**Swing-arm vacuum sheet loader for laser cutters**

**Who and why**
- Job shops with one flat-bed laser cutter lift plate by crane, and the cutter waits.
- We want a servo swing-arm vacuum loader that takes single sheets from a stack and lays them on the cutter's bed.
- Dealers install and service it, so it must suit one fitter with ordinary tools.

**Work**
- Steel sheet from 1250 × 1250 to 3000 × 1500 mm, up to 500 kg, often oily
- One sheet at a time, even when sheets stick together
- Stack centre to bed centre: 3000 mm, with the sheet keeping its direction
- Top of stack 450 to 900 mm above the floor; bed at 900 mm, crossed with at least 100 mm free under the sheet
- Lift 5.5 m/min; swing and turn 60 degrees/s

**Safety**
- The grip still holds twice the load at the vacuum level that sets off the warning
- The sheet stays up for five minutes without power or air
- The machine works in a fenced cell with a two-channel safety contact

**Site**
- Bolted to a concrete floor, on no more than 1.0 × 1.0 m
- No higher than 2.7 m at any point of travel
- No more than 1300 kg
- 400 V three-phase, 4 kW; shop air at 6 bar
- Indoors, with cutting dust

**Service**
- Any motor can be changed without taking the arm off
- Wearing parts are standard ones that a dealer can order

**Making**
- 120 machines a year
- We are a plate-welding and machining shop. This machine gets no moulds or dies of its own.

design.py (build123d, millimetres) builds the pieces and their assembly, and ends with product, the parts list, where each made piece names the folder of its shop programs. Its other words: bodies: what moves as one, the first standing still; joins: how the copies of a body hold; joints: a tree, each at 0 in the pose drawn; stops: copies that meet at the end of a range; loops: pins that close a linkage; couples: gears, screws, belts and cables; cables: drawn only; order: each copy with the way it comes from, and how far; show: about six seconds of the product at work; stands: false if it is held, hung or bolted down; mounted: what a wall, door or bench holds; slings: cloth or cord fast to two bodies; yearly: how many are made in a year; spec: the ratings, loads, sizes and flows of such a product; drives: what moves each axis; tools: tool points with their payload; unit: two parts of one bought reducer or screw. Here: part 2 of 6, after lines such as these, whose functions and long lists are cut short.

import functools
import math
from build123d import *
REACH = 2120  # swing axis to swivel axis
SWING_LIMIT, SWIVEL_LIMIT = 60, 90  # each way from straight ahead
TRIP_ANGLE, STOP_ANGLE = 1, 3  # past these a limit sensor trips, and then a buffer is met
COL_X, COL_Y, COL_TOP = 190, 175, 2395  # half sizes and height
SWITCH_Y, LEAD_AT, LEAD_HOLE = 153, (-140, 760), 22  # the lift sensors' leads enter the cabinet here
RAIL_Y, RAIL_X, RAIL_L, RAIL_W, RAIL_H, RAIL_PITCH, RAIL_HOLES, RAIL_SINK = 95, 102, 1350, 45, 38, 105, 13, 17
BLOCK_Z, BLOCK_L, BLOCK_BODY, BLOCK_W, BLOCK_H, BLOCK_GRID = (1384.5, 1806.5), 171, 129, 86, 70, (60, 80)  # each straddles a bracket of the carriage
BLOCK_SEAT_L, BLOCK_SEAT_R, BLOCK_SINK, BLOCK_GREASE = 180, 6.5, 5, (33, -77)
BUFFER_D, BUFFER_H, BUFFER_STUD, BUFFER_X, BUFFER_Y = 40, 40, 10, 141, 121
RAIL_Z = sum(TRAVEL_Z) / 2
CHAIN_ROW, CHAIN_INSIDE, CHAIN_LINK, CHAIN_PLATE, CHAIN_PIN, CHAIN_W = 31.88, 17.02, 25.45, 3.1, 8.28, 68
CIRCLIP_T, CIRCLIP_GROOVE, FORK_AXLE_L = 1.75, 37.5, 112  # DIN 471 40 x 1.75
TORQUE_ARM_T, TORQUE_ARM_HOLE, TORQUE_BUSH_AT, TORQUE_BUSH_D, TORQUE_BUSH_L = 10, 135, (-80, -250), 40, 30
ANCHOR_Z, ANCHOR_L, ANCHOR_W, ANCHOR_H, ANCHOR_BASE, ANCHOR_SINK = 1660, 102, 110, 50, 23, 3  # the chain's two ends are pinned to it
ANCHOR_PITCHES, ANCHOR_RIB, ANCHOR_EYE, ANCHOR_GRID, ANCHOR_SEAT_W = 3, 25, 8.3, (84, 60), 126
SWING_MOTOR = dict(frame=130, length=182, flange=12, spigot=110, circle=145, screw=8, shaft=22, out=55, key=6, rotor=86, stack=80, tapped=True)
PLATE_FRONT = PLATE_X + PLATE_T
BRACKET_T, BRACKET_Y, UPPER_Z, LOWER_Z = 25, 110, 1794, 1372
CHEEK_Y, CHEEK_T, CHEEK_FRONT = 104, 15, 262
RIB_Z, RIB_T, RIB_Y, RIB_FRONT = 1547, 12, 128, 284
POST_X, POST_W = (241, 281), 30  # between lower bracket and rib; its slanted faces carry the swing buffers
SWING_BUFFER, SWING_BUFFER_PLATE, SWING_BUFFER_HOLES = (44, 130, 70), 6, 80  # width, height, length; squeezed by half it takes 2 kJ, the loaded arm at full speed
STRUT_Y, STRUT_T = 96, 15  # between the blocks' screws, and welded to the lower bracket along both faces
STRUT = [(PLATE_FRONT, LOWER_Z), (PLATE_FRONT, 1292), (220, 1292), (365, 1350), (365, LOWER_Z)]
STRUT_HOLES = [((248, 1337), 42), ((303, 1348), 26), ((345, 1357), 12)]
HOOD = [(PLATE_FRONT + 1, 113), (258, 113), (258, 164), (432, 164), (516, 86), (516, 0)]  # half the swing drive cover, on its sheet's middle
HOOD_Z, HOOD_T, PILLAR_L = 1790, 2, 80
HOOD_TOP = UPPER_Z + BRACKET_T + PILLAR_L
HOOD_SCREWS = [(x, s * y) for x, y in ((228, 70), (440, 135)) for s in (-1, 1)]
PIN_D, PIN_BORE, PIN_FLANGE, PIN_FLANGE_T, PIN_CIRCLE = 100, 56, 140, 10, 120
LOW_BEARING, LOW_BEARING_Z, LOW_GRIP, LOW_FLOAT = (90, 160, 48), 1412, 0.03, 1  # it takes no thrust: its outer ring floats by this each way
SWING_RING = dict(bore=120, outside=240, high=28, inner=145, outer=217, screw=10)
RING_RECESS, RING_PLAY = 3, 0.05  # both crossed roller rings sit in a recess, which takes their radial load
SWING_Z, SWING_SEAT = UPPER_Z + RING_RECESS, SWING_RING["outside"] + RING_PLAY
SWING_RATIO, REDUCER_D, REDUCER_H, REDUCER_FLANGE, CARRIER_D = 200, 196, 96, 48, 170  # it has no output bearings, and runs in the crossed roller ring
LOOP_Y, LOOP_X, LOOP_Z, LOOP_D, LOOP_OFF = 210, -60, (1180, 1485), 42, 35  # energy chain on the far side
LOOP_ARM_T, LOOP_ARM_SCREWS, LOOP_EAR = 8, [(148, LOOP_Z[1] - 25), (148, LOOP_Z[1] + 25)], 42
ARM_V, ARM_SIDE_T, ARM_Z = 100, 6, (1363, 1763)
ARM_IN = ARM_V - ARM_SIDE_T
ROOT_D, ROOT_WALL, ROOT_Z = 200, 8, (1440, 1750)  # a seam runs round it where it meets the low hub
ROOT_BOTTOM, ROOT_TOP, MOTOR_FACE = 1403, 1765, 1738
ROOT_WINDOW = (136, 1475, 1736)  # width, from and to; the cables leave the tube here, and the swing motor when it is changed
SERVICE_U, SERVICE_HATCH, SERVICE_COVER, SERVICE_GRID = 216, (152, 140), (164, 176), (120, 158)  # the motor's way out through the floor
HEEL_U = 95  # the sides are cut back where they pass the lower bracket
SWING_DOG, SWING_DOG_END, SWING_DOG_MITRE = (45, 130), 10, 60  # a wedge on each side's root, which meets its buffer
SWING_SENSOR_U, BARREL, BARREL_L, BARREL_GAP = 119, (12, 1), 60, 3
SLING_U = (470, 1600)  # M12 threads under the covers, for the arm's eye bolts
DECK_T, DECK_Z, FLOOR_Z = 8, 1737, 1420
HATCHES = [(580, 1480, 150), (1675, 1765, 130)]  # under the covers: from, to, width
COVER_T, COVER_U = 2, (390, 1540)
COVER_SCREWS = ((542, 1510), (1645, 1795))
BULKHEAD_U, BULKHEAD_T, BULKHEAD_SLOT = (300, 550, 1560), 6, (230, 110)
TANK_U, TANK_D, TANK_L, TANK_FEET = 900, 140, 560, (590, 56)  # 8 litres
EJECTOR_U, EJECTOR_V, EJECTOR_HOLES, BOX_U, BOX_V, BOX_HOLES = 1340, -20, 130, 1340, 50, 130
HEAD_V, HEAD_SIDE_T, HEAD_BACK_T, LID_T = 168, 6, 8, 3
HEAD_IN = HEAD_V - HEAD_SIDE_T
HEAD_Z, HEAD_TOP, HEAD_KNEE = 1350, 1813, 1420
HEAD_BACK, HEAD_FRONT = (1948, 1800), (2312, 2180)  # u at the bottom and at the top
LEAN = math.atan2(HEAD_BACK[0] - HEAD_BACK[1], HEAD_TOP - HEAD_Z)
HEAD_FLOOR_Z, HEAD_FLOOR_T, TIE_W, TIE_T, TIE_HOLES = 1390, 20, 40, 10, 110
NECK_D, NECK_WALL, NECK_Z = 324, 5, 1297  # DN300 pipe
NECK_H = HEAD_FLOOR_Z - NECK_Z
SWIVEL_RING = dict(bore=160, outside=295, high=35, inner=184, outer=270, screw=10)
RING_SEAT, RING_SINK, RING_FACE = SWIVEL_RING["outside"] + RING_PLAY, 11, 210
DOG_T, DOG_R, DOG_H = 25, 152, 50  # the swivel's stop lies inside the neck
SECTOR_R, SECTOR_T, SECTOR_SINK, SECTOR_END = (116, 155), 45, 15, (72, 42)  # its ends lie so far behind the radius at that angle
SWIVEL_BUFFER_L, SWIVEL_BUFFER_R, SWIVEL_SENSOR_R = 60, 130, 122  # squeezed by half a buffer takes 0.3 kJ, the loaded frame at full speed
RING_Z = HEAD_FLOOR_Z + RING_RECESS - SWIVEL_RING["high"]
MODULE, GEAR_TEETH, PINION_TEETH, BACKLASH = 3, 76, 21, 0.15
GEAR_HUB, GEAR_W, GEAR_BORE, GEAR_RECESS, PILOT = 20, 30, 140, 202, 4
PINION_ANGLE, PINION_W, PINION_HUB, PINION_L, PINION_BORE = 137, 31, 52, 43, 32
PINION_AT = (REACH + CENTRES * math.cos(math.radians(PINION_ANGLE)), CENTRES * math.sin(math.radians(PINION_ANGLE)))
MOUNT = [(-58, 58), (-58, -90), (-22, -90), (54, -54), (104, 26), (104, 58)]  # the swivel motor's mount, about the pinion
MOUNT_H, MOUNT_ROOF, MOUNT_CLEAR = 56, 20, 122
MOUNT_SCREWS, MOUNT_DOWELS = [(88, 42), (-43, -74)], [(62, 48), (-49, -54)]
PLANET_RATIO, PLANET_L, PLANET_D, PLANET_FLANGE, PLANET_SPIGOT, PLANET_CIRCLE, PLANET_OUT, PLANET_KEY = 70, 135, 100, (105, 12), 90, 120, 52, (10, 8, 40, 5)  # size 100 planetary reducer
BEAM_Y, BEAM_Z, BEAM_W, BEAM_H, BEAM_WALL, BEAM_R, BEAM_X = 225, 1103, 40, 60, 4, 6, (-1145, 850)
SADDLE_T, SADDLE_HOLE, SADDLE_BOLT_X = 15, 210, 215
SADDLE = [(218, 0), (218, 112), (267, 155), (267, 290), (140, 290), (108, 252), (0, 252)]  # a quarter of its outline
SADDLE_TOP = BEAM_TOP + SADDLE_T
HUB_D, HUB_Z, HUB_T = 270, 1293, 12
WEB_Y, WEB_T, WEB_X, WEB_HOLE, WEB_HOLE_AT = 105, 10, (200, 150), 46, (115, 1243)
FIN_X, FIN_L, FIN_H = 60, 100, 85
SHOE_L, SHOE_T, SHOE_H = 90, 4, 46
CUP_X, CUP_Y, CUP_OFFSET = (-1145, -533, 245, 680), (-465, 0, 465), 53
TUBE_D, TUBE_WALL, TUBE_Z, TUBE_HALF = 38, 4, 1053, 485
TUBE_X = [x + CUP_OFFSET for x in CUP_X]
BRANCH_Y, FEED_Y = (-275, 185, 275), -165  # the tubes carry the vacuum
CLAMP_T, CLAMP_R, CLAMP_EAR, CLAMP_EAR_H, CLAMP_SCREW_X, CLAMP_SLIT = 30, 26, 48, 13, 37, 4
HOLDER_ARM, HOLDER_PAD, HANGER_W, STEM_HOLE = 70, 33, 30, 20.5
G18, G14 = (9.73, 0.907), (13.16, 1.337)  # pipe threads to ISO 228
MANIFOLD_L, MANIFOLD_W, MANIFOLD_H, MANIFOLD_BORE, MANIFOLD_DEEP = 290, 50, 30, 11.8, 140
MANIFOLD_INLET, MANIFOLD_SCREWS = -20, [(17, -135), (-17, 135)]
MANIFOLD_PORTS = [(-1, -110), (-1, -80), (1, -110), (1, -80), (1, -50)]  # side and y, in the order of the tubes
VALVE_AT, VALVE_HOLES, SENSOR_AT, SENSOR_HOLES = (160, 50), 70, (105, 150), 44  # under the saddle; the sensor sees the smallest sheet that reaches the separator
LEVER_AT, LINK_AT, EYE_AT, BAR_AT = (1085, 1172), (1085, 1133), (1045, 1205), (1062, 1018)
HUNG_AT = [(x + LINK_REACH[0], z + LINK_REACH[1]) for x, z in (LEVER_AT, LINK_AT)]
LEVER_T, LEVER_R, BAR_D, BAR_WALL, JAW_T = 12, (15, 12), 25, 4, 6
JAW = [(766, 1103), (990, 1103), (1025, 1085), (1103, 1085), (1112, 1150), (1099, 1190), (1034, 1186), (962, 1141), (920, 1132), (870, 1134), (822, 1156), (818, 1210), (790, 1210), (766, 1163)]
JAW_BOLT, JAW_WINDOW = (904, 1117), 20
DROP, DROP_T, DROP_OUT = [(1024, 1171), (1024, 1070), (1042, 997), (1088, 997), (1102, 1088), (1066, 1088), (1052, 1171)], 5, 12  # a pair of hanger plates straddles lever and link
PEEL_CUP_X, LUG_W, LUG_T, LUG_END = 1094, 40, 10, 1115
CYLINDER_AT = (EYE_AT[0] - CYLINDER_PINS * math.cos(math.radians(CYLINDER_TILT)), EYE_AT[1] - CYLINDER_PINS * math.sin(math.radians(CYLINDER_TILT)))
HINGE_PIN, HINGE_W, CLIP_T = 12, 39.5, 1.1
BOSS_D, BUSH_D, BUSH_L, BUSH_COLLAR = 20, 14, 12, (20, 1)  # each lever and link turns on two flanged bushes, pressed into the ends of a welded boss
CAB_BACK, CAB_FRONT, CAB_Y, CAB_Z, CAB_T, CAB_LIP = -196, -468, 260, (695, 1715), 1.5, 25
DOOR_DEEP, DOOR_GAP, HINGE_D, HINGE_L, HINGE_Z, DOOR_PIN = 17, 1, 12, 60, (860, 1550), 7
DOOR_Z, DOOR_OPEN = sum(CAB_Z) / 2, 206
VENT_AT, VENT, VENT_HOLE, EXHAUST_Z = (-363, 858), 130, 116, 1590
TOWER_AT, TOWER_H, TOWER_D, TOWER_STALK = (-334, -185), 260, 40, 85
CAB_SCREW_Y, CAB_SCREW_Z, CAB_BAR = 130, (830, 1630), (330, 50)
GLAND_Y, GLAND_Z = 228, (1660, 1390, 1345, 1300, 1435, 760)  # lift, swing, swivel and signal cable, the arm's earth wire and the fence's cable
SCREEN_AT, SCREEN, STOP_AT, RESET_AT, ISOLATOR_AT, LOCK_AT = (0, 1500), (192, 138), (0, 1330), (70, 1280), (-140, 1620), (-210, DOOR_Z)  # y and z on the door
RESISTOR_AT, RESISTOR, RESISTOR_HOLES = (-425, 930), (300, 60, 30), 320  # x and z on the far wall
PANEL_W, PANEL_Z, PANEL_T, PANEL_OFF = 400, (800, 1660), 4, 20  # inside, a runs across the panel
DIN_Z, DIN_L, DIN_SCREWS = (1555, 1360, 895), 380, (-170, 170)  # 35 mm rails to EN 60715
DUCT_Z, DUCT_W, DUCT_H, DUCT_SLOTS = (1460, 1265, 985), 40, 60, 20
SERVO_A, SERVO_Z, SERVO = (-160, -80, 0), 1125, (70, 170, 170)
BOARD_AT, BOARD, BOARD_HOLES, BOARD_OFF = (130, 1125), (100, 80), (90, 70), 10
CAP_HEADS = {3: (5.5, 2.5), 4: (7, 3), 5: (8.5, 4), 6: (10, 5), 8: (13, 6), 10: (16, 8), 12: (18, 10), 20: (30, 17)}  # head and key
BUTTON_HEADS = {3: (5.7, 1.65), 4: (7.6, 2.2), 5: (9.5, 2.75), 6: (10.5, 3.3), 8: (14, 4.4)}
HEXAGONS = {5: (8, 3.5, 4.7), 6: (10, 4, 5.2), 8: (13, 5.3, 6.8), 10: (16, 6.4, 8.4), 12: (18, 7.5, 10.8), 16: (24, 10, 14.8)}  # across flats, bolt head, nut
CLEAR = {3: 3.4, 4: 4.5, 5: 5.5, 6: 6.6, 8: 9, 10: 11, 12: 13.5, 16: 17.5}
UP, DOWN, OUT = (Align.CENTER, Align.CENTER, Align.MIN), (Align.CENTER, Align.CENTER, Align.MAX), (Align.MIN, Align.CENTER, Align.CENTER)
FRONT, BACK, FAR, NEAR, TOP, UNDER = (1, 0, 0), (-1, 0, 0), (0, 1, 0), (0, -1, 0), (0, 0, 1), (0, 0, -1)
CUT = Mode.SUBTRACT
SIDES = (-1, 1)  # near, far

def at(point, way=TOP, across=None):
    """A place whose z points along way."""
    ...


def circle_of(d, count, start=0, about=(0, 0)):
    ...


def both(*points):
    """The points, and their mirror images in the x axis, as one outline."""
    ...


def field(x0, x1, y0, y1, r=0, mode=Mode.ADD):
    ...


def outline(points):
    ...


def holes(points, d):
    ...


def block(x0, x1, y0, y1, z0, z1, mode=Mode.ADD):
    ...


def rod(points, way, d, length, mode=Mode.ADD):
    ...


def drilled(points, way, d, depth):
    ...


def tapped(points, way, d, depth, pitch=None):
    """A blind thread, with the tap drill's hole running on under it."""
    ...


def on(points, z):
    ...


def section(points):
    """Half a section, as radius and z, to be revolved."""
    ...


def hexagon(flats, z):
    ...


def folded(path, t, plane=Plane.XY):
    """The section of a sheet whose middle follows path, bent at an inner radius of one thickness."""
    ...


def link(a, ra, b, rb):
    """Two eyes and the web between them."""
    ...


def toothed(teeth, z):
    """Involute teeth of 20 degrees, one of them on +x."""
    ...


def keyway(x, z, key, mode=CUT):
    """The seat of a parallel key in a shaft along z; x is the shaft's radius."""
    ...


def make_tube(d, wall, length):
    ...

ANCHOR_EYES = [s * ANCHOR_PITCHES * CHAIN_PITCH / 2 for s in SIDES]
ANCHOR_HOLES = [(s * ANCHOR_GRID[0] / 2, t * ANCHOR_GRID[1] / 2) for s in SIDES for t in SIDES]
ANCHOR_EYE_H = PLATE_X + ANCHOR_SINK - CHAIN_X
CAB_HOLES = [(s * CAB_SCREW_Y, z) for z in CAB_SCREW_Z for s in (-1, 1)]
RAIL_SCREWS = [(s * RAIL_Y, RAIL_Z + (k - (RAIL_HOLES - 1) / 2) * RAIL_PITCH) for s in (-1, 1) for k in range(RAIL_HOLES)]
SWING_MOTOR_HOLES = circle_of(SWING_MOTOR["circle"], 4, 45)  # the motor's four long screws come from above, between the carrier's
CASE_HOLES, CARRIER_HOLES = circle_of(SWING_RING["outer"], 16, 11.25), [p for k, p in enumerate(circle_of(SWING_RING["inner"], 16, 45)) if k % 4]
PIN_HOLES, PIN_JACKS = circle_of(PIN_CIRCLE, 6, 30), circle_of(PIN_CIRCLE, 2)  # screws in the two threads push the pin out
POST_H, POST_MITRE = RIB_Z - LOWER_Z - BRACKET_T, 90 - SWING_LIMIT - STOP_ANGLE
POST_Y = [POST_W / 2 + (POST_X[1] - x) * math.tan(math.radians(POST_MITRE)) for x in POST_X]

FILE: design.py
POST_FACES = [at((sum(POST_X) / 2, s * sum(POST_Y) / 2, 0), (math.sin(math.radians(POST_MITRE)), s * math.cos(math.radians(POST_MITRE)), 0), TOP) for s in SIDES]
POST_THREAD = 16


def post_holes(face):
    return [tuple((face * Pos(s * SWING_BUFFER_HOLES / 2, 0)).position) for s in SIDES], tuple(-face.z_axis.direction)


def make_buffer_post():
    with BuildPart() as post:
        with BuildSketch():
            outline(both(*zip(POST_X, POST_Y)))
        extrude(amount=POST_H / 2, both=True)
        for face in POST_FACES:
            tapped(*post_holes(face), 8, POST_THREAD)
    return post.part


def make_carriage_cheek():
    with BuildPart() as cheek:
        with BuildSketch():
            field(PLATE_FRONT, CHEEK_FRONT, LOWER_Z + BRACKET_T, UPPER_Z)
        extrude(amount=CHEEK_T)
    return cheek.part


def make_carriage_rib():
    with BuildPart() as rib:
        with BuildSketch():
            field(PLATE_FRONT, RIB_FRONT, -RIB_Y, RIB_Y)
            for s in (-1, 1):
                field(PLATE_FRONT, CHEEK_FRONT + 0.2, s * (CHEEK_Y + 0.2), s * (CHEEK_Y - CHEEK_T - 0.2), mode=CUT)
        extrude(amount=RIB_T)
    return rib.part


def make_carriage_strut():
    with BuildPart() as strut:
        with BuildSketch():
            outline(STRUT)
            for centre, d in STRUT_HOLES:
                holes([centre], d)
        extrude(amount=STRUT_T)
    return strut.part


def make_chain_anchor():
    """Its two ribs stand for the inner links of the chain's two rows."""
    with BuildPart() as anchor:
        Box(ANCHOR_W, ANCHOR_L, ANCHOR_BASE, align=UP)
        with GridLocations(CHAIN_ROW, 1, 2, 1):
            Box(ANCHOR_RIB, ANCHOR_L, ANCHOR_H, align=UP)
        drilled([(-ANCHOR_W / 2, z, ANCHOR_EYE_H) for z in ANCHOR_EYES], FRONT, ANCHOR_EYE, ANCHOR_W)
        drilled(on(ANCHOR_HOLES, 0), TOP, 12, ANCHOR_BASE)
    return anchor.part


PIN_SHOULDER, PIN_R = LOW_BEARING_Z - LOWER_Z, (LOW_BEARING[0] + LOW_GRIP) / 2  # the load turns on the inner ring, so it is pressed on
PIN_L = PIN_SHOULDER + LOW_BEARING[2] + 2
PIN_SECTION = [(PIN_BORE / 2 + 4, -PIN_FLANGE_T), (PIN_FLANGE / 2 - 1, -PIN_FLANGE_T), (PIN_FLANGE / 2, 1 - PIN_FLANGE_T), (PIN_FLANGE / 2, 0), (PIN_D / 2 - 0.02, 0), (PIN_D / 2 - 0.02, PIN_SHOULDER - 1), (PIN_D / 2 - 1.02, PIN_SHOULDER),
               (PIN_R, PIN_SHOULDER), (PIN_R, PIN_L - 1), (PIN_R - 1, PIN_L), (PIN_BORE / 2 + 4, PIN_L), (PIN_BORE / 2, PIN_L - 4), (PIN_BORE / 2, 4 - PIN_FLANGE_T)]


def make_pivot_pin():
    with BuildPart() as pin:
        revolve(section(PIN_SECTION), Axis.Z)
        drilled(on(PIN_HOLES, 0), UNDER, CLEAR[8], PIN_FLANGE_T)
        drilled(on(PIN_JACKS, 0), UNDER, 8, PIN_FLANGE_T)
    return pin.part


HOOD_H = HOOD_TOP - HOOD_Z
HOOD_HALF = HOOD[:-1] + [(HOOD[-1][0], 0.25)]


def make_hood_skirt():
    with BuildPart() as skirt:
        extrude(folded(HOOD_HALF, HOOD_T), amount=HOOD_H, dir=TOP)
    return skirt.part


def make_hood_top():
    with BuildPart() as top:
        with BuildSketch():
            outline(both(*HOOD[:-1]))  # open corner seam
            holes(HOOD_SCREWS, CLEAR[5])
        extrude(amount=HOOD_T)
    return top.part


def make_loop_arm():
    with BuildPart() as arm:
        with BuildSketch():
            field(132, LOOP_Y + 28, LOOP_Z[1] - 44, LOOP_Z[1] + 44, 6)
            field(LOOP_Y - 28, LOOP_Y + 28, LOOP_Z[1] - 56, LOOP_Z[1] + 56, 6)
            holes(LOOP_ARM_SCREWS, CLEAR[8])
            holes([(LOOP_Y, LOOP_Z[1] + s * LOOP_EAR) for s in (-1, 1)], 6)
        extrude(amount=LOOP_ARM_T)
    return arm.part


# ================================================================ arm
def back_at(z):
    """Where the tip housing's leaning back lies at that height."""
    return HEAD_BACK[0] - (z - HEAD_Z) * math.tan(LEAN)


WINDOW_R = 12


def make_root_tube():
    width, low, high = ROOT_WINDOW
    with BuildPart() as tube:
        add(make_tube(ROOT_D, ROOT_WALL, ROOT_Z[1] - ROOT_Z[0]))
        with BuildSketch(Plane.YZ):
            field(-width / 2, width / 2, low - ROOT_Z[0], high - ROOT_Z[0], WINDOW_R)
        extrude(amount=ROOT_D, mode=CUT)
    return tube.part


HUB_FIT = ROOT_D / 2 - ROOT_WALL - 0.2
TOP_HUB_H, TOP_HUB_PILOT, TOP_HUB_THREAD, TOP_HUB_SINK = SWING_Z - SWING_RING["high"] - MOTOR_FACE, SWING_RING["bore"] / 2 - 0.02, 20, 20
TOP_HUB_SECTION = [(SWING_MOTOR["spigot"] / 2 + 1, 0), (HUB_FIT - 1, 0), (HUB_FIT, 1), (HUB_FIT, ROOT_Z[1] - MOTOR_FACE), (ROOT_D / 2, ROOT_Z[1] - MOTOR_FACE), (ROOT_D / 2, ROOT_TOP - MOTOR_FACE - 2), (ROOT_D / 2 - 2, ROOT_TOP - MOTOR_FACE),
                   (CARRIER_D / 2, ROOT_TOP - MOTOR_FACE), (CARRIER_D / 2, TOP_HUB_H), (TOP_HUB_PILOT, TOP_HUB_H), (TOP_HUB_PILOT, TOP_HUB_H + PILOT), (TOP_HUB_PILOT - 1, TOP_HUB_H + PILOT + 1),
                   (SWING_MOTOR["spigot"] / 2, TOP_HUB_H + PILOT + 1), (SWING_MOTOR["spigot"] / 2, 1)]


def make_top_hub():
    with BuildPart() as hub:
        revolve(section(TOP_HUB_SECTION), Axis.Z)
        tapped(on(CARRIER_HOLES, TOP_HUB_H), UNDER, 10, TOP_HUB_THREAD)
        with Locations(*on(SWING_MOTOR_HOLES, TOP_HUB_H)):
            CounterSinkHole(CLEAR[8] / 2, TOP_HUB_SINK / 2, counter_sink_angle=90)  # they lead the motor's screws in, and hold the hub down on the mill
    return hub.part


LOW_SEAT, LOW_BORE = LOW_BEARING_Z - ROOT_BOTTOM, LOW_BEARING[1] + 0.04  # the load stands still on this ring, so it slips in
LOW_DEEP, LOW_COLLAR = LOW_SEAT + LOW_BEARING[2] + LOW_FLOAT, ROOT_Z[0] - ROOT_BOTTOM
LOW_HUB_H = LOW_DEEP + 8
LOW_HUB_SECTION = [(LOW_BORE / 2 + 1, 0), (ROOT_D / 2 - 1, 0), (ROOT_D / 2, 1), (ROOT_D / 2, LOW_COLLAR - 3), (ROOT_D / 2 - 3, LOW_COLLAR), (HUB_FIT, LOW_COLLAR), (HUB_FIT, LOW_HUB_H - 1), (HUB_FIT - 1, LOW_HUB_H),
                   (74, LOW_HUB_H), (74, LOW_DEEP), (LOW_BORE / 2, LOW_DEEP), (LOW_BORE / 2, 1)]
LOW_GROOVE = (165, LOW_SEAT - LOW_FLOAT - 4.15, LOW_SEAT - LOW_FLOAT)  # DIN 472 160 x 4
LOW_DRAINS = circle_of(176, 4, 45)  # they also hold it down on the mill


def make_low_hub():
    d, low, high = LOW_GROOVE
    with BuildPart() as hub:
        revolve(section(LOW_HUB_SECTION), Axis.Z)
        drilled([(0, 0, low)], TOP, d, high - low)
        drilled(on(LOW_DRAINS, 0), TOP, 6, LOW_HUB_H)
    return hub.part


SIDE_U = math.sqrt((ROOT_D / 2 + 0.05) ** 2 - ARM_IN ** 2)  # the sides butt on the root tube


def make_arm_side():
    with BuildPart() as side:
        with BuildSketch():
            outline([(SIDE_U, ARM_Z[1]), (SIDE_U, ROOT_BOTTOM), (HEEL_U, ROOT_BOTTOM), (HEEL_U, ARM_Z[0]), (back_at(ARM_Z[0]), ARM_Z[0]), (back_at(ARM_Z[1]), ARM_Z[1])])
        extrude(amount=ARM_SIDE_T)
    return side.part


def make_swing_dog():
    """Its square end lies on x = 0, flush with the side's, which carries the blow along the arm."""
    width, high = SWING_DOG
    with BuildPart() as dog:
        with BuildSketch():
            outline([(0, 0), (SWING_DOG_END + width * math.tan(math.radians(SWING_DOG_MITRE)), 0), (SWING_DOG_END, width), (0, width)])
        extrude(amount=high / 2, both=True)
    return dog.part


def arm_chord(z):
    """A plate between the arm's sides that is saddled to the root tube."""
    field(50, back_at(z + DECK_T), -ARM_IN, ARM_IN)
    holes([(0, 0)], ROOT_D + 0.4)


def make_arm_deck():
    with BuildPart() as deck:
        with BuildSketch():
            arm_chord(DECK_Z)
            for start, end, width in HATCHES:
                field(start, end, -width / 2, width / 2, 20, CUT)
            holes([(u, 0) for pair in COVER_SCREWS for u in pair], 5)
            holes([(u, 0) for u in SLING_U], 12)
        extrude(amount=DECK_T)
    return deck.part


TANK_HOLES = [(TANK_U + s * TANK_FEET[0] / 2, t * TANK_FEET[1] / 2) for s in (-1, 1) for t in (-1, 1)]
UNIT_HOLES = [(u + s * pitch / 2, v) for u, pitch, v in ((EJECTOR_U, EJECTOR_HOLES, EJECTOR_V), (BOX_U, BOX_HOLES, BOX_V)) for s in (-1, 1)]
SERVICE_HOLES = [(SERVICE_U + s * SERVICE_GRID[0] / 2, t * SERVICE_GRID[1] / 2) for s in (-1, 1) for t in (-1, 1)]


def make_arm_floor():
    with BuildPart() as floor:
        with BuildSketch():
            arm_chord(FLOOR_Z)
            with Locations((SERVICE_U, 0)):
                RectangleRounded(*SERVICE_HATCH, 20, mode=CUT)
            holes([(SWING_SENSOR_U, 0)], BARREL[0])
            holes(TANK_HOLES, 8)
            holes(UNIT_HOLES + SERVICE_HOLES, 5)
        extrude(amount=DECK_T)
    return floor.part


def make_service_cover():
    with BuildPart() as cover:
        with BuildSketch():
            with Locations((SERVICE_U, 0)):
                RectangleRounded(*SERVICE_COVER, 6)
            holes(SERVICE_HOLES, CLEAR[5])
        extrude(amount=COVER_T)
    return cover.part


def make_bulkhead():
    with BuildPart() as plate:
        with BuildSketch():
            field(-ARM_IN, ARM_IN, FLOOR_Z + DECK_T, DECK_Z)
            with Locations((0, (FLOOR_Z + DECK_T + DECK_Z) / 2)):
                SlotOverall(*BULKHEAD_SLOT, rotation=90, mode=CUT)
        extrude(amount=BULKHEAD_T)
    return plate.part


def make_arm_cover(start, end, screws):
    with BuildPart() as cover:
        with BuildSketch():
            field(start, end, 7 - ARM_IN, ARM_IN - 7, 4)
            holes([(u, 0) for u in screws], CLEAR[5])
        extrude(amount=COVER_T)
    return cover.part


def make_long_cover():
    return make_arm_cover(*COVER_U, COVER_SCREWS[0])


def make_short_cover():
    return make_arm_cover(COVER_U[1] + 2, round(back_at(DECK_Z + DECK_T)) - 9, COVER_SCREWS[1])


NOSE_LEAN = math.atan2(HEAD_FRONT[0] - HEAD_FRONT[1], HEAD_TOP - HEAD_KNEE)


def lid_path(inset):
    """The tip housing's top and front, so far under their outer faces."""
    return [(HEAD_BACK[1], HEAD_TOP - inset), (HEAD_FRONT[1] - inset * math.tan(math.pi / 4 - NOSE_LEAN / 2), HEAD_TOP - inset), (HEAD_FRONT[0] - inset, HEAD_KNEE - inset * math.tan(NOSE_LEAN / 2)), (HEAD_FRONT[0] - inset, HEAD_Z)]


def make_head_side():
    rim = lid_path(LID_T)
    with BuildPart() as side:
        with BuildSketch() as sketch:
            outline([(back_at(HEAD_TOP - LID_T), HEAD_TOP - LID_T), *rim[1:], (HEAD_BACK[0], HEAD_Z)])
            fillet([v for v in sketch.vertices() if v.X > REACH and v.Y > HEAD_Z + 1], LID_T + 1)
        extrude(amount=HEAD_SIDE_T)
    return side.part


BACK_L = math.floor((HEAD_TOP - LID_T - HEAD_Z - HEAD_BACK_T * math.sin(LEAN)) / math.cos(LEAN))


def make_head_back():
    with BuildPart() as back:
        with BuildSketch():
            field(-HEAD_IN, HEAD_IN, 0, BACK_L)
            field(-75, 75, 110, 385, 25, CUT)  # cable way
        extrude(amount=HEAD_BACK_T)
    return back.part


RING_HOLES, HUB_HOLES = circle_of(SWIVEL_RING["outer"], 12, 15), circle_of(SWIVEL_RING["inner"], 12, 15)
SECTOR_HOLES, RING_NIPPLE = RING_HOLES[:2] + RING_HOLES[-2:], (SWIVEL_RING["outer"] / 2, 0)  # with the lid off, the ring is greased here and the gears with a brush
FLOOR_BORE = MODULE * (GEAR_TEETH + 2) + 4
FLOOR_U = (back_at(HEAD_FLOOR_Z) + HEAD_BACK_T / math.cos(LEAN) - REACH, HEAD_FRONT[0] - LID_T - REACH)
FLOOR_SCREWS, FLOOR_DOWELS = ([(PINION_AT[0] - REACH + x, PINION_AT[1] + y) for x, y in points] for points in (MOUNT_SCREWS, MOUNT_DOWELS))
DOWEL_D, DOWEL_SEAT, DOWEL_L, DOWEL_DEEP = 8, 7.98, 20, 11  # tight in the floor, a push fit in the mount
FLOOR_DRAINS = [(s * 135, t * 130) for s in (-1, 1) for t in (-1, 1)]  # they also hold it down on the mill
FLOOR_EDGE, LID_THREAD = (FLOOR_U[1], 0, HEAD_FLOOR_T / 2), 12  # for the lid's front screw


def make_head_floor():
    with BuildPart() as floor:
        with BuildSketch():
            field(*FLOOR_U, -HEAD_IN, HEAD_IN)
            holes([(0, 0)], FLOOR_BORE)
            holes(RING_HOLES + FLOOR_SCREWS, 10)
            holes([RING_NIPPLE], 6)
            holes(FLOOR_DRAINS, CLEAR[8])
        extrude(amount=HEAD_FLOOR_T)
        tapped([FLOOR_EDGE], BACK, 5, LID_THREAD)
        drilled([(0, 0, 0)], TOP, RING_SEAT, RING_RECESS)
        drilled(on(FLOOR_DOWELS, HEAD_FLOOR_T), UNDER, DOWEL_SEAT, DOWEL_DEEP)
    return floor.part


def make_neck():
    return make_tube(NECK_D, NECK_WALL, NECK_H)


SECTOR_FACES = [Rot(0, 0, s * SECTOR_END[0]) * at((SWIVEL_BUFFER_R, -s * SECTOR_END[1], SECTOR_T / 2), (0, s, 0)) for s in SIDES]


def sector_threads(face):
    return [tuple(face.position)], tuple(-face.z_axis.direction)


def sector_outline():
    ends = [SECTOR_END[0] - math.degrees(math.asin(SECTOR_END[1] / r)) for r in SECTOR_R]
    with BuildSketch() as sketch:
        with BuildLine():
            inner, outer = (CenterArc((0, 0), r, -end, 2 * end) for r, end in zip(SECTOR_R, ends))
            for k in (0, 1):
                Line(inner @ k, outer @ k)
        make_face()
    return sketch.sketch


def make_swivel_stop():
    """A sector under the bearing's outer ring, on four of its screws, with a buffer on each end."""
    with BuildPart() as stop:
        extrude(sector_outline(), amount=SECTOR_T, dir=TOP)
        drilled(on(SECTOR_HOLES, 0), TOP, CLEAR[10], SECTOR_T)
        drilled(on(SECTOR_HOLES, 0), TOP, 17.5, SECTOR_SINK)
        for face in SECTOR_FACES:
            tapped(*sector_threads(face), 8, BUFFER_STUD + 1)
    return stop.part


def make_tie_bar():
    with BuildPart() as bar:
        with BuildSketch():
            Rectangle(2 * HEAD_IN, TIE_W)
            holes([(s * TIE_HOLES, 0) for s in SIDES], 5)
        extrude(amount=TIE_T)
    return bar.part


TIE_U = math.ceil(back_at(HEAD_TOP - LID_T - TIE_T) + HEAD_BACK_T / math.cos(LEAN)) + TIE_W / 2
TIE_Z = HEAD_FLOOR_Z + FLOOR_EDGE[2]


def make_head_lid():
    with BuildPart() as lid:
        extrude(folded(lid_path(LID_T / 2), LID_T), amount=HEAD_V, dir=TOP, both=True)
        drilled([(TIE_U, HEAD_TOP, s * TIE_HOLES) for s in (-1, 1)], NEAR, CLEAR[5], LID_T)
        drilled([(HEAD_FRONT[0], TIE_Z, 0)], BACK, CLEAR[5], LID_T)
    return lid.part


GEAR_H, GEAR_TIP, RING_PILOT = GEAR_HUB + GEAR_W, MODULE * (GEAR_TEETH + 2) / 2, SWIVEL_RING["bore"] / 2 - 0.02
GEAR_SECTION = [(GEAR_BORE / 2, -PILOT), (RING_PILOT - 1, -PILOT), (RING_PILOT, 1 - PILOT), (RING_PILOT, 0), (RING_FACE / 2, 0), (RING_FACE / 2, GEAR_HUB), (GEAR_TIP, GEAR_HUB), (GEAR_TIP, GEAR_H),
                (GEAR_RECESS / 2, GEAR_H), (GEAR_RECESS / 2, GEAR_H - RING_SINK), (GEAR_BORE / 2 + 2, GEAR_H - RING_SINK), (GEAR_BORE / 2, GEAR_H - RING_SINK - 2)]
GEAR_SCREWS = HUB_HOLES[::2]


def make_ring_gear():
    with BuildPart() as gear:
        extrude(toothed(GEAR_TEETH, GEAR_HUB), amount=GEAR_W, dir=TOP)
        Cylinder(RING_FACE / 2, GEAR_H, align=UP, mode=CUT)
        revolve(section([(min(r, RING_FACE / 2), z) for r, z in GEAR_SECTION if (r, z) != (GEAR_TIP, GEAR_HUB)]), Axis.Z)
        drilled(on(GEAR_SCREWS, 0), TOP, CLEAR[10], GEAR_H)
    return gear.part


PINION_TIP, PINION_KEY = MODULE * (PINION_TEETH + 2) / 2, (PLANET_KEY[0], PINION_BORE / 2 + 3.3)  # DIN 6885 keyway: width, floor
PINION_SECTION = [(PINION_BORE / 2, 0), (PINION_TIP, 0), (PINION_TIP, PINION_W), (PINION_HUB / 2, PINION_W), (PINION_HUB / 2, PINION_L), (PINION_BORE / 2 + 0.5, PINION_L), (PINION_BORE / 2, PINION_L - 0.5)]
PINION_SCREW_Z = (PINION_W + PINION_L) / 2


def make_pinion():
    with BuildPart() as pinion:
        extrude(toothed(PINION_TEETH, 0), amount=PINION_W, dir=TOP)
        Cylinder(PINION_HUB / 2, PINION_L, align=UP)
        revolve(section([(0, 0), PINION_SECTION[0], *PINION_SECTION[:-3:-1], (0, PINION_L)]), Axis.Z, mode=CUT)
        block(0, PINION_KEY[1], -PINION_KEY[0] / 2, PINION_KEY[0] / 2, 0, PINION_L, CUT)
        drilled([(0, 0, PINION_SCREW_Z)], FAR, 5, PINION_HUB / 2)
    return pinion.part


GEAR_FROM_PINION = (REACH - PINION_AT[0], -PINION_AT[1])
PLANET_HOLES = circle_of(PLANET_CIRCLE, 4, 45)


def make_motor_mount():
    with BuildPart() as mount:
        with BuildSketch() as sketch:
            outline(MOUNT)
            fillet(sketch.vertices(), 6)
            holes([(0, 0)], PLANET_SPIGOT)
            holes(MOUNT_SCREWS, CLEAR[10])
        extrude(amount=MOUNT_H)
        drilled(on([GEAR_FROM_PINION], 0), TOP, 2 * MOUNT_CLEAR, MOUNT_H - MOUNT_ROOF)  # clears the ring gear
        drilled(on(MOUNT_DOWELS, 0), TOP, DOWEL_D, DOWEL_DEEP)
        drilled(on(PLANET_HOLES[3:], MOUNT_H), UNDER, 8, MOUNT_ROOF)
        tapped(on(PLANET_HOLES[:3], MOUNT_H), UNDER, 8, MOUNT_ROOF)
    return mount.part


# ================================================================ suction frame
HUB_H = RING_Z - HUB_Z
HUB_SECTION = [(GEAR_BORE / 2 + 2, 0), (HUB_D / 2, 0), (HUB_D / 2, HUB_T - 1), (HUB_D / 2 - 1, HUB_T), (RING_FACE / 2, HUB_T), (RING_FACE / 2, HUB_H), (RING_PILOT, HUB_H), (RING_PILOT, HUB_H + PILOT - 1), (RING_PILOT - 1, HUB_H + PILOT), (GEAR_BORE / 2, HUB_H + PILOT), (GEAR_BORE / 2, 2)]
SENSOR_ANGLE = SECTOR_END[0] - math.degrees(math.asin(SECTOR_END[1] / SWIVEL_SENSOR_R)) + SWIVEL_LIMIT + TRIP_ANGLE
SWIVEL_SENSORS = [circle_of(2 * SWIVEL_SENSOR_R, 1, s * SENSOR_ANGLE)[0] for s in SIDES]  # each sees the stop's sector at its end of the range
HUB_CLAMP = (SWIVEL_SENSOR_R, 0)  # with the sensors' holes it holds the hub down while the bearing's seat is faced


def make_hub_flange():
    with BuildPart() as flange:
        revolve(section(HUB_SECTION), Axis.Z)
        drilled(on(HUB_HOLES, 0), TOP, CLEAR[10], HUB_H)
        drilled(on([HUB_CLAMP], 0), TOP, CLEAR[8], HUB_T)
        drilled(on(SWIVEL_SENSORS, 0), TOP, BARREL[0], HUB_T)
    return flange.part


def make_swivel_dog():
    """It stands on the hub's disc, against the boss."""
    with BuildPart() as dog:
        with BuildSketch():
            field(-DOG_R, -RING_FACE / 2, 0, DOG_H)
        extrude(amount=DOG_T / 2, both=True)
    return dog.part


def make_hub_web():
    with BuildPart() as web:
        with BuildSketch():
            outline([(-WEB_X[0], SADDLE_TOP), (WEB_X[0], SADDLE_TOP), (WEB_X[1], HUB_Z), (-WEB_X[1], HUB_Z)])
            holes([(s * WEB_HOLE_AT[0], WEB_HOLE_AT[1]) for s in (-1, 1)], WEB_HOLE)
        extrude(amount=WEB_T)
    return web.part


def make_hub_fin():
    with BuildPart() as fin:
        with BuildSketch():
            outline([(8, 0), (FIN_L, 0), (FIN_L, 10), (15, FIN_H), (0, FIN_H), (0, 8)])
        extrude(amount=WEB_T)
    return fin.part


SADDLE_BOLTS = [(s * SADDLE_BOLT_X, t * BEAM_Y) for t in (-1, 1) for s in (-1, 1)]
VALVE_SCREWS = [(VALVE_AT[0], VALVE_AT[1] + s * VALVE_HOLES / 2) for s in (-1, 1)]
SENSOR_SCREWS = [(SENSOR_AT[0] + s * SENSOR_HOLES / 2, SENSOR_AT[1]) for s in (-1, 1)]


def make_saddle():
    with BuildPart() as saddle:
        with BuildSketch() as sketch:
            outline(both(*SADDLE[1:-1], *((-x, y) for x, y in SADDLE[-2:0:-1])))
            fillet(sketch.vertices(), 8)
            holes([(0, 0)], SADDLE_HOLE)
            with Locations(*SADDLE_BOLTS):
                SlotOverall(45, 14, mode=CUT)
            holes(MANIFOLD_SCREWS, 6)
            holes(VALVE_SCREWS + SENSOR_SCREWS, 5)
        extrude(amount=SADDLE_T)
    return saddle.part


BEAM_SLEEVE, BEAM_SLEEVE_L = {10: 16, 12: 22}, BEAM_H - BEAM_WALL  # so that the bolts don't crush the tube
BEAM_HOLES = [(x, 10, 1) for x in TUBE_X] + [(s * SADDLE_BOLT_X, 12, -1) for s in (-1, 1)]  # the hangers' sleeves go in from above; the saddle's from below, and stand on the shoes


def make_beam():
    with BuildPart() as beam:
        with BuildSketch(Plane.YZ.offset(BEAM_X[0])):
            RectangleRounded(BEAM_W, BEAM_H, BEAM_R)
            RectangleRounded(BEAM_W - 2 * BEAM_WALL, BEAM_H - 2 * BEAM_WALL, BEAM_R - BEAM_WALL, mode=CUT)
        extrude(amount=BEAM_X[1] - BEAM_X[0])
        for x, d, way in BEAM_HOLES:
            drilled([(x, 0, 0)], (0, 0, way), BEAM_SLEEVE[d] + 0.5, BEAM_H / 2)
            drilled([(x, 0, 0)], (0, 0, -way), CLEAR[d], BEAM_H / 2)
    return beam.part


SHOE_Y = (BEAM_W + SHOE_T) / 2 + 0.3
SHOE_PATH = [(-SHOE_Y, SHOE_H - SHOE_T), (-SHOE_Y, -SHOE_T / 2), (SHOE_Y, -SHOE_T / 2), (SHOE_Y, SHOE_H - SHOE_T)]


def make_beam_shoe():
    with BuildPart() as shoe:
        extrude(folded(SHOE_PATH, SHOE_T), amount=SHOE_L / 2, dir=TOP, both=True)
        drilled([(0, 0, 0)], NEAR, CLEAR[12], SHOE_T)
    return shoe.part


TUBE_PORTS = (*BRANCH_Y, FEED_Y)


def make_vacuum_tube(d, wall):
    with BuildPart() as tube:
        with BuildSketch(Plane.XZ):
            Circle(d / 2)
            Circle(d / 2 - wall, mode=CUT)
        extrude(amount=TUBE_HALF, both=True)
        drilled([(0, y, 0) for y in TUBE_PORTS], TOP, G18[0], d)
    return tube.part


def make_cross_tube():
    return make_vacuum_tube(TUBE_D, TUBE_WALL)


def make_separator_bar():
    return make_vacuum_tube(BAR_D, BAR_WALL)


CLAMP_BORE, CLAMP_FILLET = TUBE_D + 0.1, 6.5


def clamp_outline(*fields):
    """A collar with a pair of ears, and what it carries."""
    with BuildSketch() as sketch:
        Circle(CLAMP_R)
        field(0, CLAMP_EAR, -CLAMP_EAR_H, CLAMP_EAR_H, 3)
        for f in fields:
            field(*f, 3)
        fillet([v for v in sketch.vertices() if abs(math.hypot(v.X, v.Y) - CLAMP_R) < 0.01 and v.Y > -CLAMP_EAR_H - 0.01], CLAMP_FILLET)
    return sketch.sketch


def clamp_body(sketch):
    extrude(sketch, amount=CLAMP_T / 2, dir=TOP, both=True)
    Cylinder(CLAMP_BORE / 2, CLAMP_T, mode=CUT)
    block(0, CLAMP_EAR, -CLAMP_SLIT / 2, CLAMP_SLIT / 2, -CLAMP_T, CLAMP_T, CUT)
    drilled([(CLAMP_SCREW_X, 0, 0)], FAR, CLEAR[6], CLAMP_EAR_H)
    drilled([(CLAMP_SCREW_X, 0, 0)], NEAR, 6, CLAMP_EAR_H)


def holder_outline():
    return clamp_outline((-HOLDER_ARM, 0, -CLAMP_EAR_H, CLAMP_EAR_H), (-9, 9, 0, HOLDER_PAD))


def make_cup_holder():
    with BuildPart() as holder:
        clamp_body(holder_outline())
        drilled([(-CUP_OFFSET, CLAMP_EAR_H, 0)], NEAR, STEM_HOLE, 2 * CLAMP_EAR_H)
        drilled([(0, 0, 0)], FAR, 8, HOLDER_PAD)
    return holder.part


HANGER_H, HANGER_THREAD = BEAM_Z - TUBE_Z, 21


def hanger_outline():
    return clamp_outline((-HANGER_W / 2, HANGER_W / 2, 0, HANGER_H))


def make_tube_hanger():
    with BuildPart() as hanger:
        clamp_body(hanger_outline())
        tapped([(0, HANGER_H, 0)], NEAR, 10, HANGER_THREAD)
    return hanger.part


def make_manifold():
    with BuildPart() as manifold:
        Box(MANIFOLD_W, MANIFOLD_L, MANIFOLD_H)
        drilled([(0, -MANIFOLD_L / 2, 0)], FAR, MANIFOLD_BORE, MANIFOLD_DEEP)
        drilled([(0, -MANIFOLD_L / 2, 0)], FAR, G14[0], 12)
        drilled([(0, MANIFOLD_INLET, MANIFOLD_H / 2)], UNDER, G14[0], 8)
        drilled([(0, MANIFOLD_INLET, MANIFOLD_H / 2)], UNDER, MANIFOLD_BORE, MANIFOLD_H / 2 - 2)
        for s, y in MANIFOLD_PORTS:
            drilled([(s * MANIFOLD_W / 2, y, 0)], (-s, 0, 0), G18[0], 9)
            drilled([(s * MANIFOLD_W / 2, y, 0)], (-s, 0, 0), 8.8, MANIFOLD_W / 2 - 1)
        drilled(on(MANIFOLD_SCREWS, MANIFOLD_H / 2), UNDER, CLEAR[6], MANIFOLD_H)
    return manifold.part


PIN_HOLE = HINGE_PIN + 0.05


def make_separator_cheek():
    with BuildPart() as cheek:
        with BuildSketch() as sketch:
            outline(JAW)
            fillet([v for v in sketch.vertices() if v.X > JAW[0][0] + 1], 10)
            holes([LEVER_AT, LINK_AT, CYLINDER_AT], PIN_HOLE)
            holes([JAW_BOLT], CLEAR[8])
            holes(HUNG_AT[1:], JAW_WINDOW)  # the link's pin is oiled and drawn through this
        extrude(amount=JAW_T)
    return cheek.part


def make_rocker(pivot, *eyes):
    with BuildPart() as rocker:
        with BuildSketch() as sketch:
            for eye in eyes:
                link(pivot, LEVER_R[0], eye, LEVER_R[1])
            if len(eyes) > 1:
                fillet(sketch.vertices().sort_by_distance(sum(map(Vector, eyes), Vector(pivot)) / 3)[0], 4)  # the crotch between its arms
            holes([pivot], BOSS_D + 0.4)
            holes(eyes, PIN_HOLE)
        extrude(amount=LEVER_T)
    return rocker.part


def make_separator_lever():
    return make_rocker(LEVER_AT, EYE_AT, HUNG_AT[0])


def make_separator_link():
    return make_rocker(LINK_AT, HUNG_AT[1])

def make_separator_hanger():
    with BuildPart() as hanger:
        with BuildSketch() as sketch:
            outline(DROP)
            fillet(sketch.vertices(), 8)
            holes(HUNG_AT, PIN_HOLE)
            holes([BAR_AT], BAR_D + 0.4)
        extrude(amount=DROP_T)
    return hanger.part


def make_cup_lug():
    with BuildPart() as lug:
        with BuildSketch() as sketch:
            field(BAR_AT[0] + BAR_D / 2, LUG_END, -LUG_W / 2, LUG_W / 2)
            fillet(sketch.vertices().group_by(Axis.X)[-1], 12)
            holes([(PEEL_CUP_X, 0)], STEM_HOLE)
        extrude(amount=LUG_T)
    return lug.part


BOSS_L, BUSH_END = HINGE_W - 2 * BUSH_COLLAR[1], BUSH_COLLAR[1] - BUSH_L


def make_lever_boss():
    return make_tube(BOSS_D, (BOSS_D - BUSH_D) / 2, BOSS_L)


BUSH_SECTION = [(PIN_HOLE / 2, BUSH_END), (BUSH_D / 2 - 0.48, BUSH_END), (BUSH_D / 2 + 0.02, BUSH_END + 1), (BUSH_D / 2 + 0.02, 0), (BUSH_COLLAR[0] / 2, 0), (BUSH_COLLAR[0] / 2, BUSH_COLLAR[1]), (PIN_HOLE / 2, BUSH_COLLAR[1])]


def make_lever_bush():
    with BuildPart() as bush:
        revolve(section(BUSH_SECTION), Axis.Z)
    return bush.part


JAW_OUT = BEAM_W / 2 + JAW_T
HINGE_PIN_SECTION = [(0, -JAW_OUT - 4), (8.5, -JAW_OUT - 4), (9, -JAW_OUT - 3.5), (9, -JAW_OUT), (HINGE_PIN / 2 - 0.01, -JAW_OUT), (HINGE_PIN / 2 - 0.01, JAW_OUT + 4), (HINGE_PIN / 2 - 0.81, JAW_OUT + 4.8), (0, JAW_OUT + 4.8)]
CLIP_GROOVE = (9, JAW_OUT + 0.5, JAW_OUT + 0.55 + CLIP_T)  # DIN 6799 9


def make_hinge_pin():
    d, low, high = CLIP_GROOVE
    with BuildPart() as pin:
        revolve(section(HINGE_PIN_SECTION), Axis.Z)
        revolve(section([(d / 2, low), (HINGE_PIN, low), (HINGE_PIN, high), (d / 2, high)]), Axis.Z, mode=CUT)
    return pin.part


# ================================================================ cabinet
HALF_T = CAB_T / 2
SHELL_HALF = [(CAB_FRONT + HALF_T, CAB_LIP - CAB_Y), (CAB_FRONT + HALF_T, HALF_T - CAB_Y), (CAB_BACK - HALF_T, HALF_T - CAB_Y)]
SHELL_PATH = SHELL_HALF + [(x, -y) for x, y in SHELL_HALF[::-1]]
SHELL_Z = (CAB_Z[0] + CAB_T, CAB_Z[1] - CAB_T)
PANEL_HOLE = 22.5
SHELL_HOLES = [(CAB_HOLES, CLEAR[6]), ([(GLAND_Y, z) for z in GLAND_Z], PANEL_HOLE), ([LEAD_AT], LEAD_HOLE)]
RESISTOR_SCREWS = [(RESISTOR_AT[0], CAB_Y, RESISTOR_AT[1] + s * RESISTOR_HOLES / 2) for s in SIDES]


def make_cabinet_shell():
    with BuildPart() as shell:
        extrude(folded(SHELL_PATH, CAB_T, Plane.XY.offset(SHELL_Z[0])), amount=SHELL_Z[1] - SHELL_Z[0], dir=TOP)
        for s, z in ((-1, VENT_AT[1]), (1, EXHAUST_Z)):
            with Locations((VENT_AT[0], s * CAB_Y, z)):
                Box(VENT_HOLE, 10, VENT_HOLE, mode=CUT)
        for points, d in SHELL_HOLES:
            drilled([(CAB_BACK, y, z) for y, z in points], BACK, d, CAB_T)
        drilled(RESISTOR_SCREWS, NEAR, CLEAR[5], CAB_T)
    return shell.part


END_LIP_Y, END_FRONT = CAB_Y - CAB_LIP - 0.5, CAB_FRONT + 2 * CAB_T
END_PATH = [(CAB_FRONT + 20, -HALF_T), (CAB_FRONT + HALF_T, -HALF_T), (CAB_FRONT + HALF_T, -CAB_LIP)]


def make_cabinet_end():
    """Roof and floor: the hole takes the signal tower above and the mains gland below."""
    with BuildPart() as end:
        with BuildSketch():
            field(END_FRONT, CAB_BACK, -CAB_Y, CAB_Y, 2 * CAB_T)
            holes([TOWER_AT], PANEL_HOLE)
        extrude(amount=-CAB_T)
        extrude(folded(END_PATH, CAB_T, Plane.XZ), amount=END_LIP_Y, dir=FAR, both=True)
    return end.part


DOOR_HALF = (CAB_Y, (CAB_Z[1] - CAB_Z[0]) / 2)
DOOR_HOLES = [(-y, z - DOOR_Z) for y, z in (STOP_AT, RESET_AT, ISOLATOR_AT)]
LOCK_HOLE, DOOR_NOTCH = 19.2, 2 * CAB_T + 1


def door_holes(mode):
    with Locations((-SCREEN_AT[0], SCREEN_AT[1] - DOOR_Z)):
        Rectangle(*SCREEN, mode=mode)
    with Locations((-LOCK_AT[0], LOCK_AT[1] - DOOR_Z)):
        Circle(LOCK_HOLE / 2, mode=mode)
    with Locations(*DOOR_HOLES):
        Circle(PANEL_HOLE / 2, mode=mode)


def make_door():
    with BuildPart() as door:
        for plane, half, other in ((Plane.XZ, *DOOR_HALF), (Plane.YZ, *DOOR_HALF[::-1])):
            path = [(HALF_T - half, -DOOR_DEEP), (HALF_T - half, -HALF_T), (half - HALF_T, -HALF_T), (half - HALF_T, -DOOR_DEEP)]
            extrude(folded(path, CAB_T, plane), amount=other - DOOR_NOTCH, dir=plane.z_dir, both=True)
        with BuildSketch():
            door_holes(Mode.ADD)
        extrude(amount=-CAB_T, mode=CUT)
    return door.part


def make_cabinet_bar():
    with BuildPart() as bar:
        with BuildSketch():
            RectangleRounded(*CAB_BAR, 4)
            holes([(-CAB_SCREW_Y, 0), (CAB_SCREW_Y, 0)], CLEAR[6])
        extrude(amount=-COL_X - CAB_BACK)
    return bar.part


DIN_HOLES = [(a, z) for z in DIN_Z for a in DIN_SCREWS]
DUCT_HOLES = [(a, z) for z in DUCT_Z for a in DIN_SCREWS]
SERVO_HOLES = [(a, SERVO_Z + s * (SERVO[1] / 2 + 8)) for a in SERVO_A for s in (-1, 1)]
BOARD_SCREWS = [(s * BOARD_HOLES[0] / 2, t * BOARD_HOLES[1] / 2) for s in (-1, 1) for t in (-1, 1)]
BOARD_POSTS = [(BOARD_AT[0] + x, BOARD_AT[1] + y) for x, y in BOARD_SCREWS]
EARTH_FLANGE_T, EARTH_STUD_L, EARTH_WASHER_T, EARTH_LUG_T, EARTH_LUG_L = 2, 10, 0.7, 1, 20


def make_back_panel():
    with BuildPart() as panel:
        with BuildSketch():
            field(-PANEL_W / 2, PANEL_W / 2, *PANEL_Z, 5)
            holes(CAB_HOLES, CLEAR[6])
            holes(DIN_HOLES + DUCT_HOLES + SERVO_HOLES, 4)
            holes(BOARD_POSTS, 3)
        extrude(amount=-PANEL_T)
    return panel.part


BOARD_T = 1.6


def make_brake_board():
    with BuildPart() as board:
        with BuildSketch():
            Rectangle(*BOARD)
            holes(BOARD_SCREWS, 3.2)
        extrude(amount=BOARD_T)
    return board.part


# ================================================================ standard parts
@functools.cache
def make_cap_screw(d, length):
    head, key = CAP_HEADS[d]
    with BuildPart() as screw:
        revolve(section([(0, -length), (d / 2 - 0.5, -length), (d / 2, 0.5 - length), (d / 2, 0), (head / 2, 0), (head / 2, 0.9 * d), (head / 2 - 0.08 * d, d), (0, d)]), Axis.Z)
        extrude(hexagon(key, d), amount=-0.55 * d, mode=CUT)
    return screw.part


@functools.cache
def make_button_screw(d, length):
    head, high = BUTTON_HEADS[d]
    with BuildPart() as screw:
        revolve(section([(0, -length), (d / 2 - 0.4, -length), (d / 2, 0.4 - length), (d / 2, 0), (head / 2, 0), (head / 2, 0.15 * high), (0.4 * head, 0.65 * high), (0.24 * head, high), (0, high)]), Axis.Z)
        extrude(hexagon(0.62 * d, high), amount=-0.6 * high, mode=CUT)
    return screw.part


def make_countersunk_screw(d, length):
    with BuildPart() as screw:
        revolve(section([(0, -length), (d / 2 - 0.5, -length), (d / 2, 0.5 - length), (d / 2, -0.62 * d), (1.12 * d, 0), (0, 0)]), Axis.Z)
        extrude(hexagon(4, 0), amount=-2.5, mode=CUT)
    return screw.part


def make_set_screw(d, length):
    with BuildPart() as screw:
        revolve(section([(0, -length), (d / 2 - 0.6, -length), (d / 2, 0.6 - length), (d / 2, 0), (0, 0)]), Axis.Z)
        extrude(hexagon(d / 2, 0), amount=-d / 2, mode=CUT)
    return screw.part


def make_bolt(d, length):
    with BuildPart() as bolt:
        extrude(hexagon(HEXAGONS[d][0], 0), amount=HEXAGONS[d][1])
        Cylinder(d / 2, length, align=DOWN)
    return bolt.part


def make_nut(d, flats, high, insert=0):
    with BuildPart() as nut:
        extrude(hexagon(flats, 0), amount=high)
        if insert:
            Cylinder(0.45 * flats, high + insert, align=UP)
        Cylinder(d / 2, high + insert, align=UP, mode=CUT)
    return nut.part


def make_ring(bore, outside, high):
    return make_tube(outside, (outside - bore) / 2, high)


def make_circlip(bore, outside, high, gap):
    with BuildPart() as clip:
        add(make_ring(bore, outside, high))
        block(-gap / 2, gap / 2, -outside, 0, 0, high, CUT)
    return clip.part


def make_shaft_circlip():
    return make_circlip(CIRCLIP_GROOVE, 46, CIRCLIP_T, 5.6)


def make_dowel():
    with BuildPart() as dowel:
        Cylinder(DOWEL_D / 2, DOWEL_L, align=UP)
        chamfer(dowel.edges().filter_by(GeomType.CIRCLE), 0.8)
    return dowel.part


def make_key(key):
    with BuildPart() as bar:
        keyway(key[3], 0, (key[0] + 0.02, *key[1:]), Mode.ADD)  # tight in its P9 seat
    return bar.part


def make_pillar(d, flats, length, stud):
    with BuildPart() as pillar:
        extrude(hexagon(flats, 0), amount=length)
        Cylinder(d / 2, stud, align=DOWN)
        drilled([(0, 0, length)], UNDER, d, min(2.5 * d, length - 2))
    return pillar.part


def make_buffer(high):
    with BuildPart() as buffer:
        Cylinder(BUFFER_D / 2, high, align=UP)
        fillet(buffer.edges().sort_by(Axis.Z)[-1], 3)
        Cylinder(4, BUFFER_STUD, align=DOWN)
    return buffer.part


SWING_BUFFER_SCREWS = [(s * SWING_BUFFER_HOLES / 2, 0) for s in SIDES]


def make_block_buffer():
    width, high, length = SWING_BUFFER
    with BuildPart() as buffer:
        Box(high, width, length, align=UP)
        fillet(buffer.edges().group_by(Axis.Z)[-1], 4)
        drilled(on(SWING_BUFFER_SCREWS, 0), TOP, CLEAR[8], length)
        drilled(on(SWING_BUFFER_SCREWS, SWING_BUFFER_PLATE), TOP, 15, length)
    return buffer.part


def make_torque_bush():
    """Its steel sleeve stands on z = 0; the rubber is drawn as its hole squeezes it."""
    with BuildPart() as bush:
        Cylinder(12, TORQUE_BUSH_L, align=UP)
        revolve(section([(0, 6), (TORQUE_BUSH_D / 2 - 1, 6), (TORQUE_BUSH_D / 2 + 0.03, 7), (TORQUE_BUSH_D / 2 + 0.03, TORQUE_BUSH_L - 2), (0, TORQUE_BUSH_L - 2)]), Axis.Z)
        Cylinder(6.25, TORQUE_BUSH_L, align=UP, mode=CUT)
    return bush.part


NIPPLE_THREAD = 5.5


def make_nipple():
    with BuildPart() as nipple:
        extrude(hexagon(7, 0), amount=3)
        revolve(section([(0, -NIPPLE_THREAD), (3, -NIPPLE_THREAD), (3, 3), (2.3, 4), (2.3, 6), (3.25, 7.5), (3.25, 8.5), (2, 10.5), (0, 10.5)]), Axis.Z)
    return nipple.part


def make_barrel_sensor():
    """Its face lies on z = 0, and its lead leaves the other end."""
    with BuildPart() as sensor:
        Cylinder(BARREL[0] / 2, BARREL_L, align=UP)
        chamfer(sensor.edges().filter_by(GeomType.CIRCLE), 0.5)
    return sensor.part


def make_race(size, inner):
    """One ring of a sealed rolling bearing; the rolling row is drawn as a ridge on the inner one."""
    bore, outside, high = size
    split, ridge = bore / 2 + 0.32 * (outside - bore) / 2 + (0 if inner else 0.1), 0.3 * (outside - bore) / 2
    track = [(split, 0), (split, 0.25 * high), (split + ridge, high / 2), (split, 0.75 * high), (split, high)]
    with BuildPart() as ring:
        if inner:
            revolve(section([(bore / 2 + 0.6, 0), *track, (bore / 2 + 0.6, high), (bore / 2, high - 0.6), (bore / 2, 0.6)]), Axis.Z)
        else:
            lip = outside / 2 - 0.3 * (outside - bore) / 2  # the seals lie below the faces
            revolve(section([(outside / 2 - 0.6, 0), (lip, 0), (lip, 0.5), (split, 0.5), *track[1:4], (split, high - 0.5), (lip, high - 0.5), (lip, high), (outside / 2 - 0.6, high), (outside / 2, high - 0.6), (outside / 2, 0.6)]), Axis.Z)
    return ring.part


def make_roller_ring(ring, inner, d, points, sink=0, grease=()):
    """One ring of a bolted crossed roller bearing; its row of rollers is drawn as a ridge. grease: place, way, diameter and depth of its lubrication holes."""
    pitch, high = (ring["bore"] + ring["outside"]) / 4 + (-0.1 if inner else 0.1), ring["high"]
    edge, lead = (ring["bore"] / 2, 0.6) if inner else (ring["outside"] / 2, -0.6)
    with BuildPart() as part:
        revolve(section([(edge, 0.6), (edge + lead, 0), (pitch, 0), (pitch, 0.25 * high), (pitch + 0.25 * high, high / 2), (pitch, 0.75 * high), (pitch, high), (edge + lead, high), (edge, high - 0.6)]), Axis.Z)
        drilled(on(points, 0), TOP, d, high)
        if sink:
            drilled(on(points, 0), TOP, 17.5, sink)
        for place, *hole in grease:
            drilled([place], *hole)
    return part.part


SWING_NIPPLE = (0, SWING_RING["outside"] / 2, SWING_RING["high"] / 2)
SWING_GREASE = [(SWING_NIPPLE, NEAR, 6, 7), (SWING_NIPPLE, NEAR, 3, 28)]
SWIVEL_GREASE = [((*RING_NIPPLE, SWIVEL_RING["high"]), UNDER, 3, 20), ((RING_NIPPLE[0] + 2, 0, SWIVEL_RING["high"] / 2), BACK, 2.5, 20)]


def rail_section(play):
    w, waist = RAIL_W / 2 + play, RAIL_W / 2 - 5 + play
    with BuildSketch() as sketch:
        outline(both((0, w), (17, w), (22, waist), (26, waist), (31, w), (RAIL_H - 2 + play, w), (RAIL_H + play, w - 2)))
    return sketch.sketch


def make_rail():
    with BuildPart() as rail:
        extrude(rail_section(0), amount=RAIL_L / 2, dir=TOP, both=True)
        crown = [(RAIL_H, 0, z - RAIL_Z) for _, z in RAIL_SCREWS[:RAIL_HOLES]]
        drilled(crown, BACK, 14, RAIL_H)
        drilled(crown, BACK, 20, RAIL_SINK)
    return rail.part


BLOCK_THREADS = [(BLOCK_H, a * BLOCK_GRID[0] / 2, b * BLOCK_GRID[1] / 2) for a in (-1, 1) for b in (-1, 1)]
BLOCK_PORTS = [(BLOCK_H, s * BLOCK_GREASE[0], BLOCK_GREASE[1]) for s in SIDES]  # top greasing ports with O-rings; the outer one is opened


def make_guide_block():
    with BuildPart() as carriage:
        block(9.5, BLOCK_H, -BLOCK_W / 2, BLOCK_W / 2, -BLOCK_BODY / 2, BLOCK_BODY / 2)
        block(9.5, BLOCK_H - 3, 1 - BLOCK_W / 2, BLOCK_W / 2 - 1, -BLOCK_L / 2, BLOCK_L / 2)  # end caps with wipers
        extrude(rail_section(0.1), amount=BLOCK_L / 2, dir=TOP, both=True, mode=CUT)
        drilled(BLOCK_THREADS, BACK, 12, 17)
        rod(BLOCK_PORTS, BACK, 12, 4)
        drilled(BLOCK_PORTS, BACK, 3, 12)
    return carriage.part


def make_limit_switch():
    with BuildPart() as switch:
        block(-30, 7, -12, 12, 0, 22)
        drilled([(0, 0, 0)], TOP, 8, 12)
    return switch.part


def servo_holes(motor):
    return circle_of(motor["circle"], 4, 45)
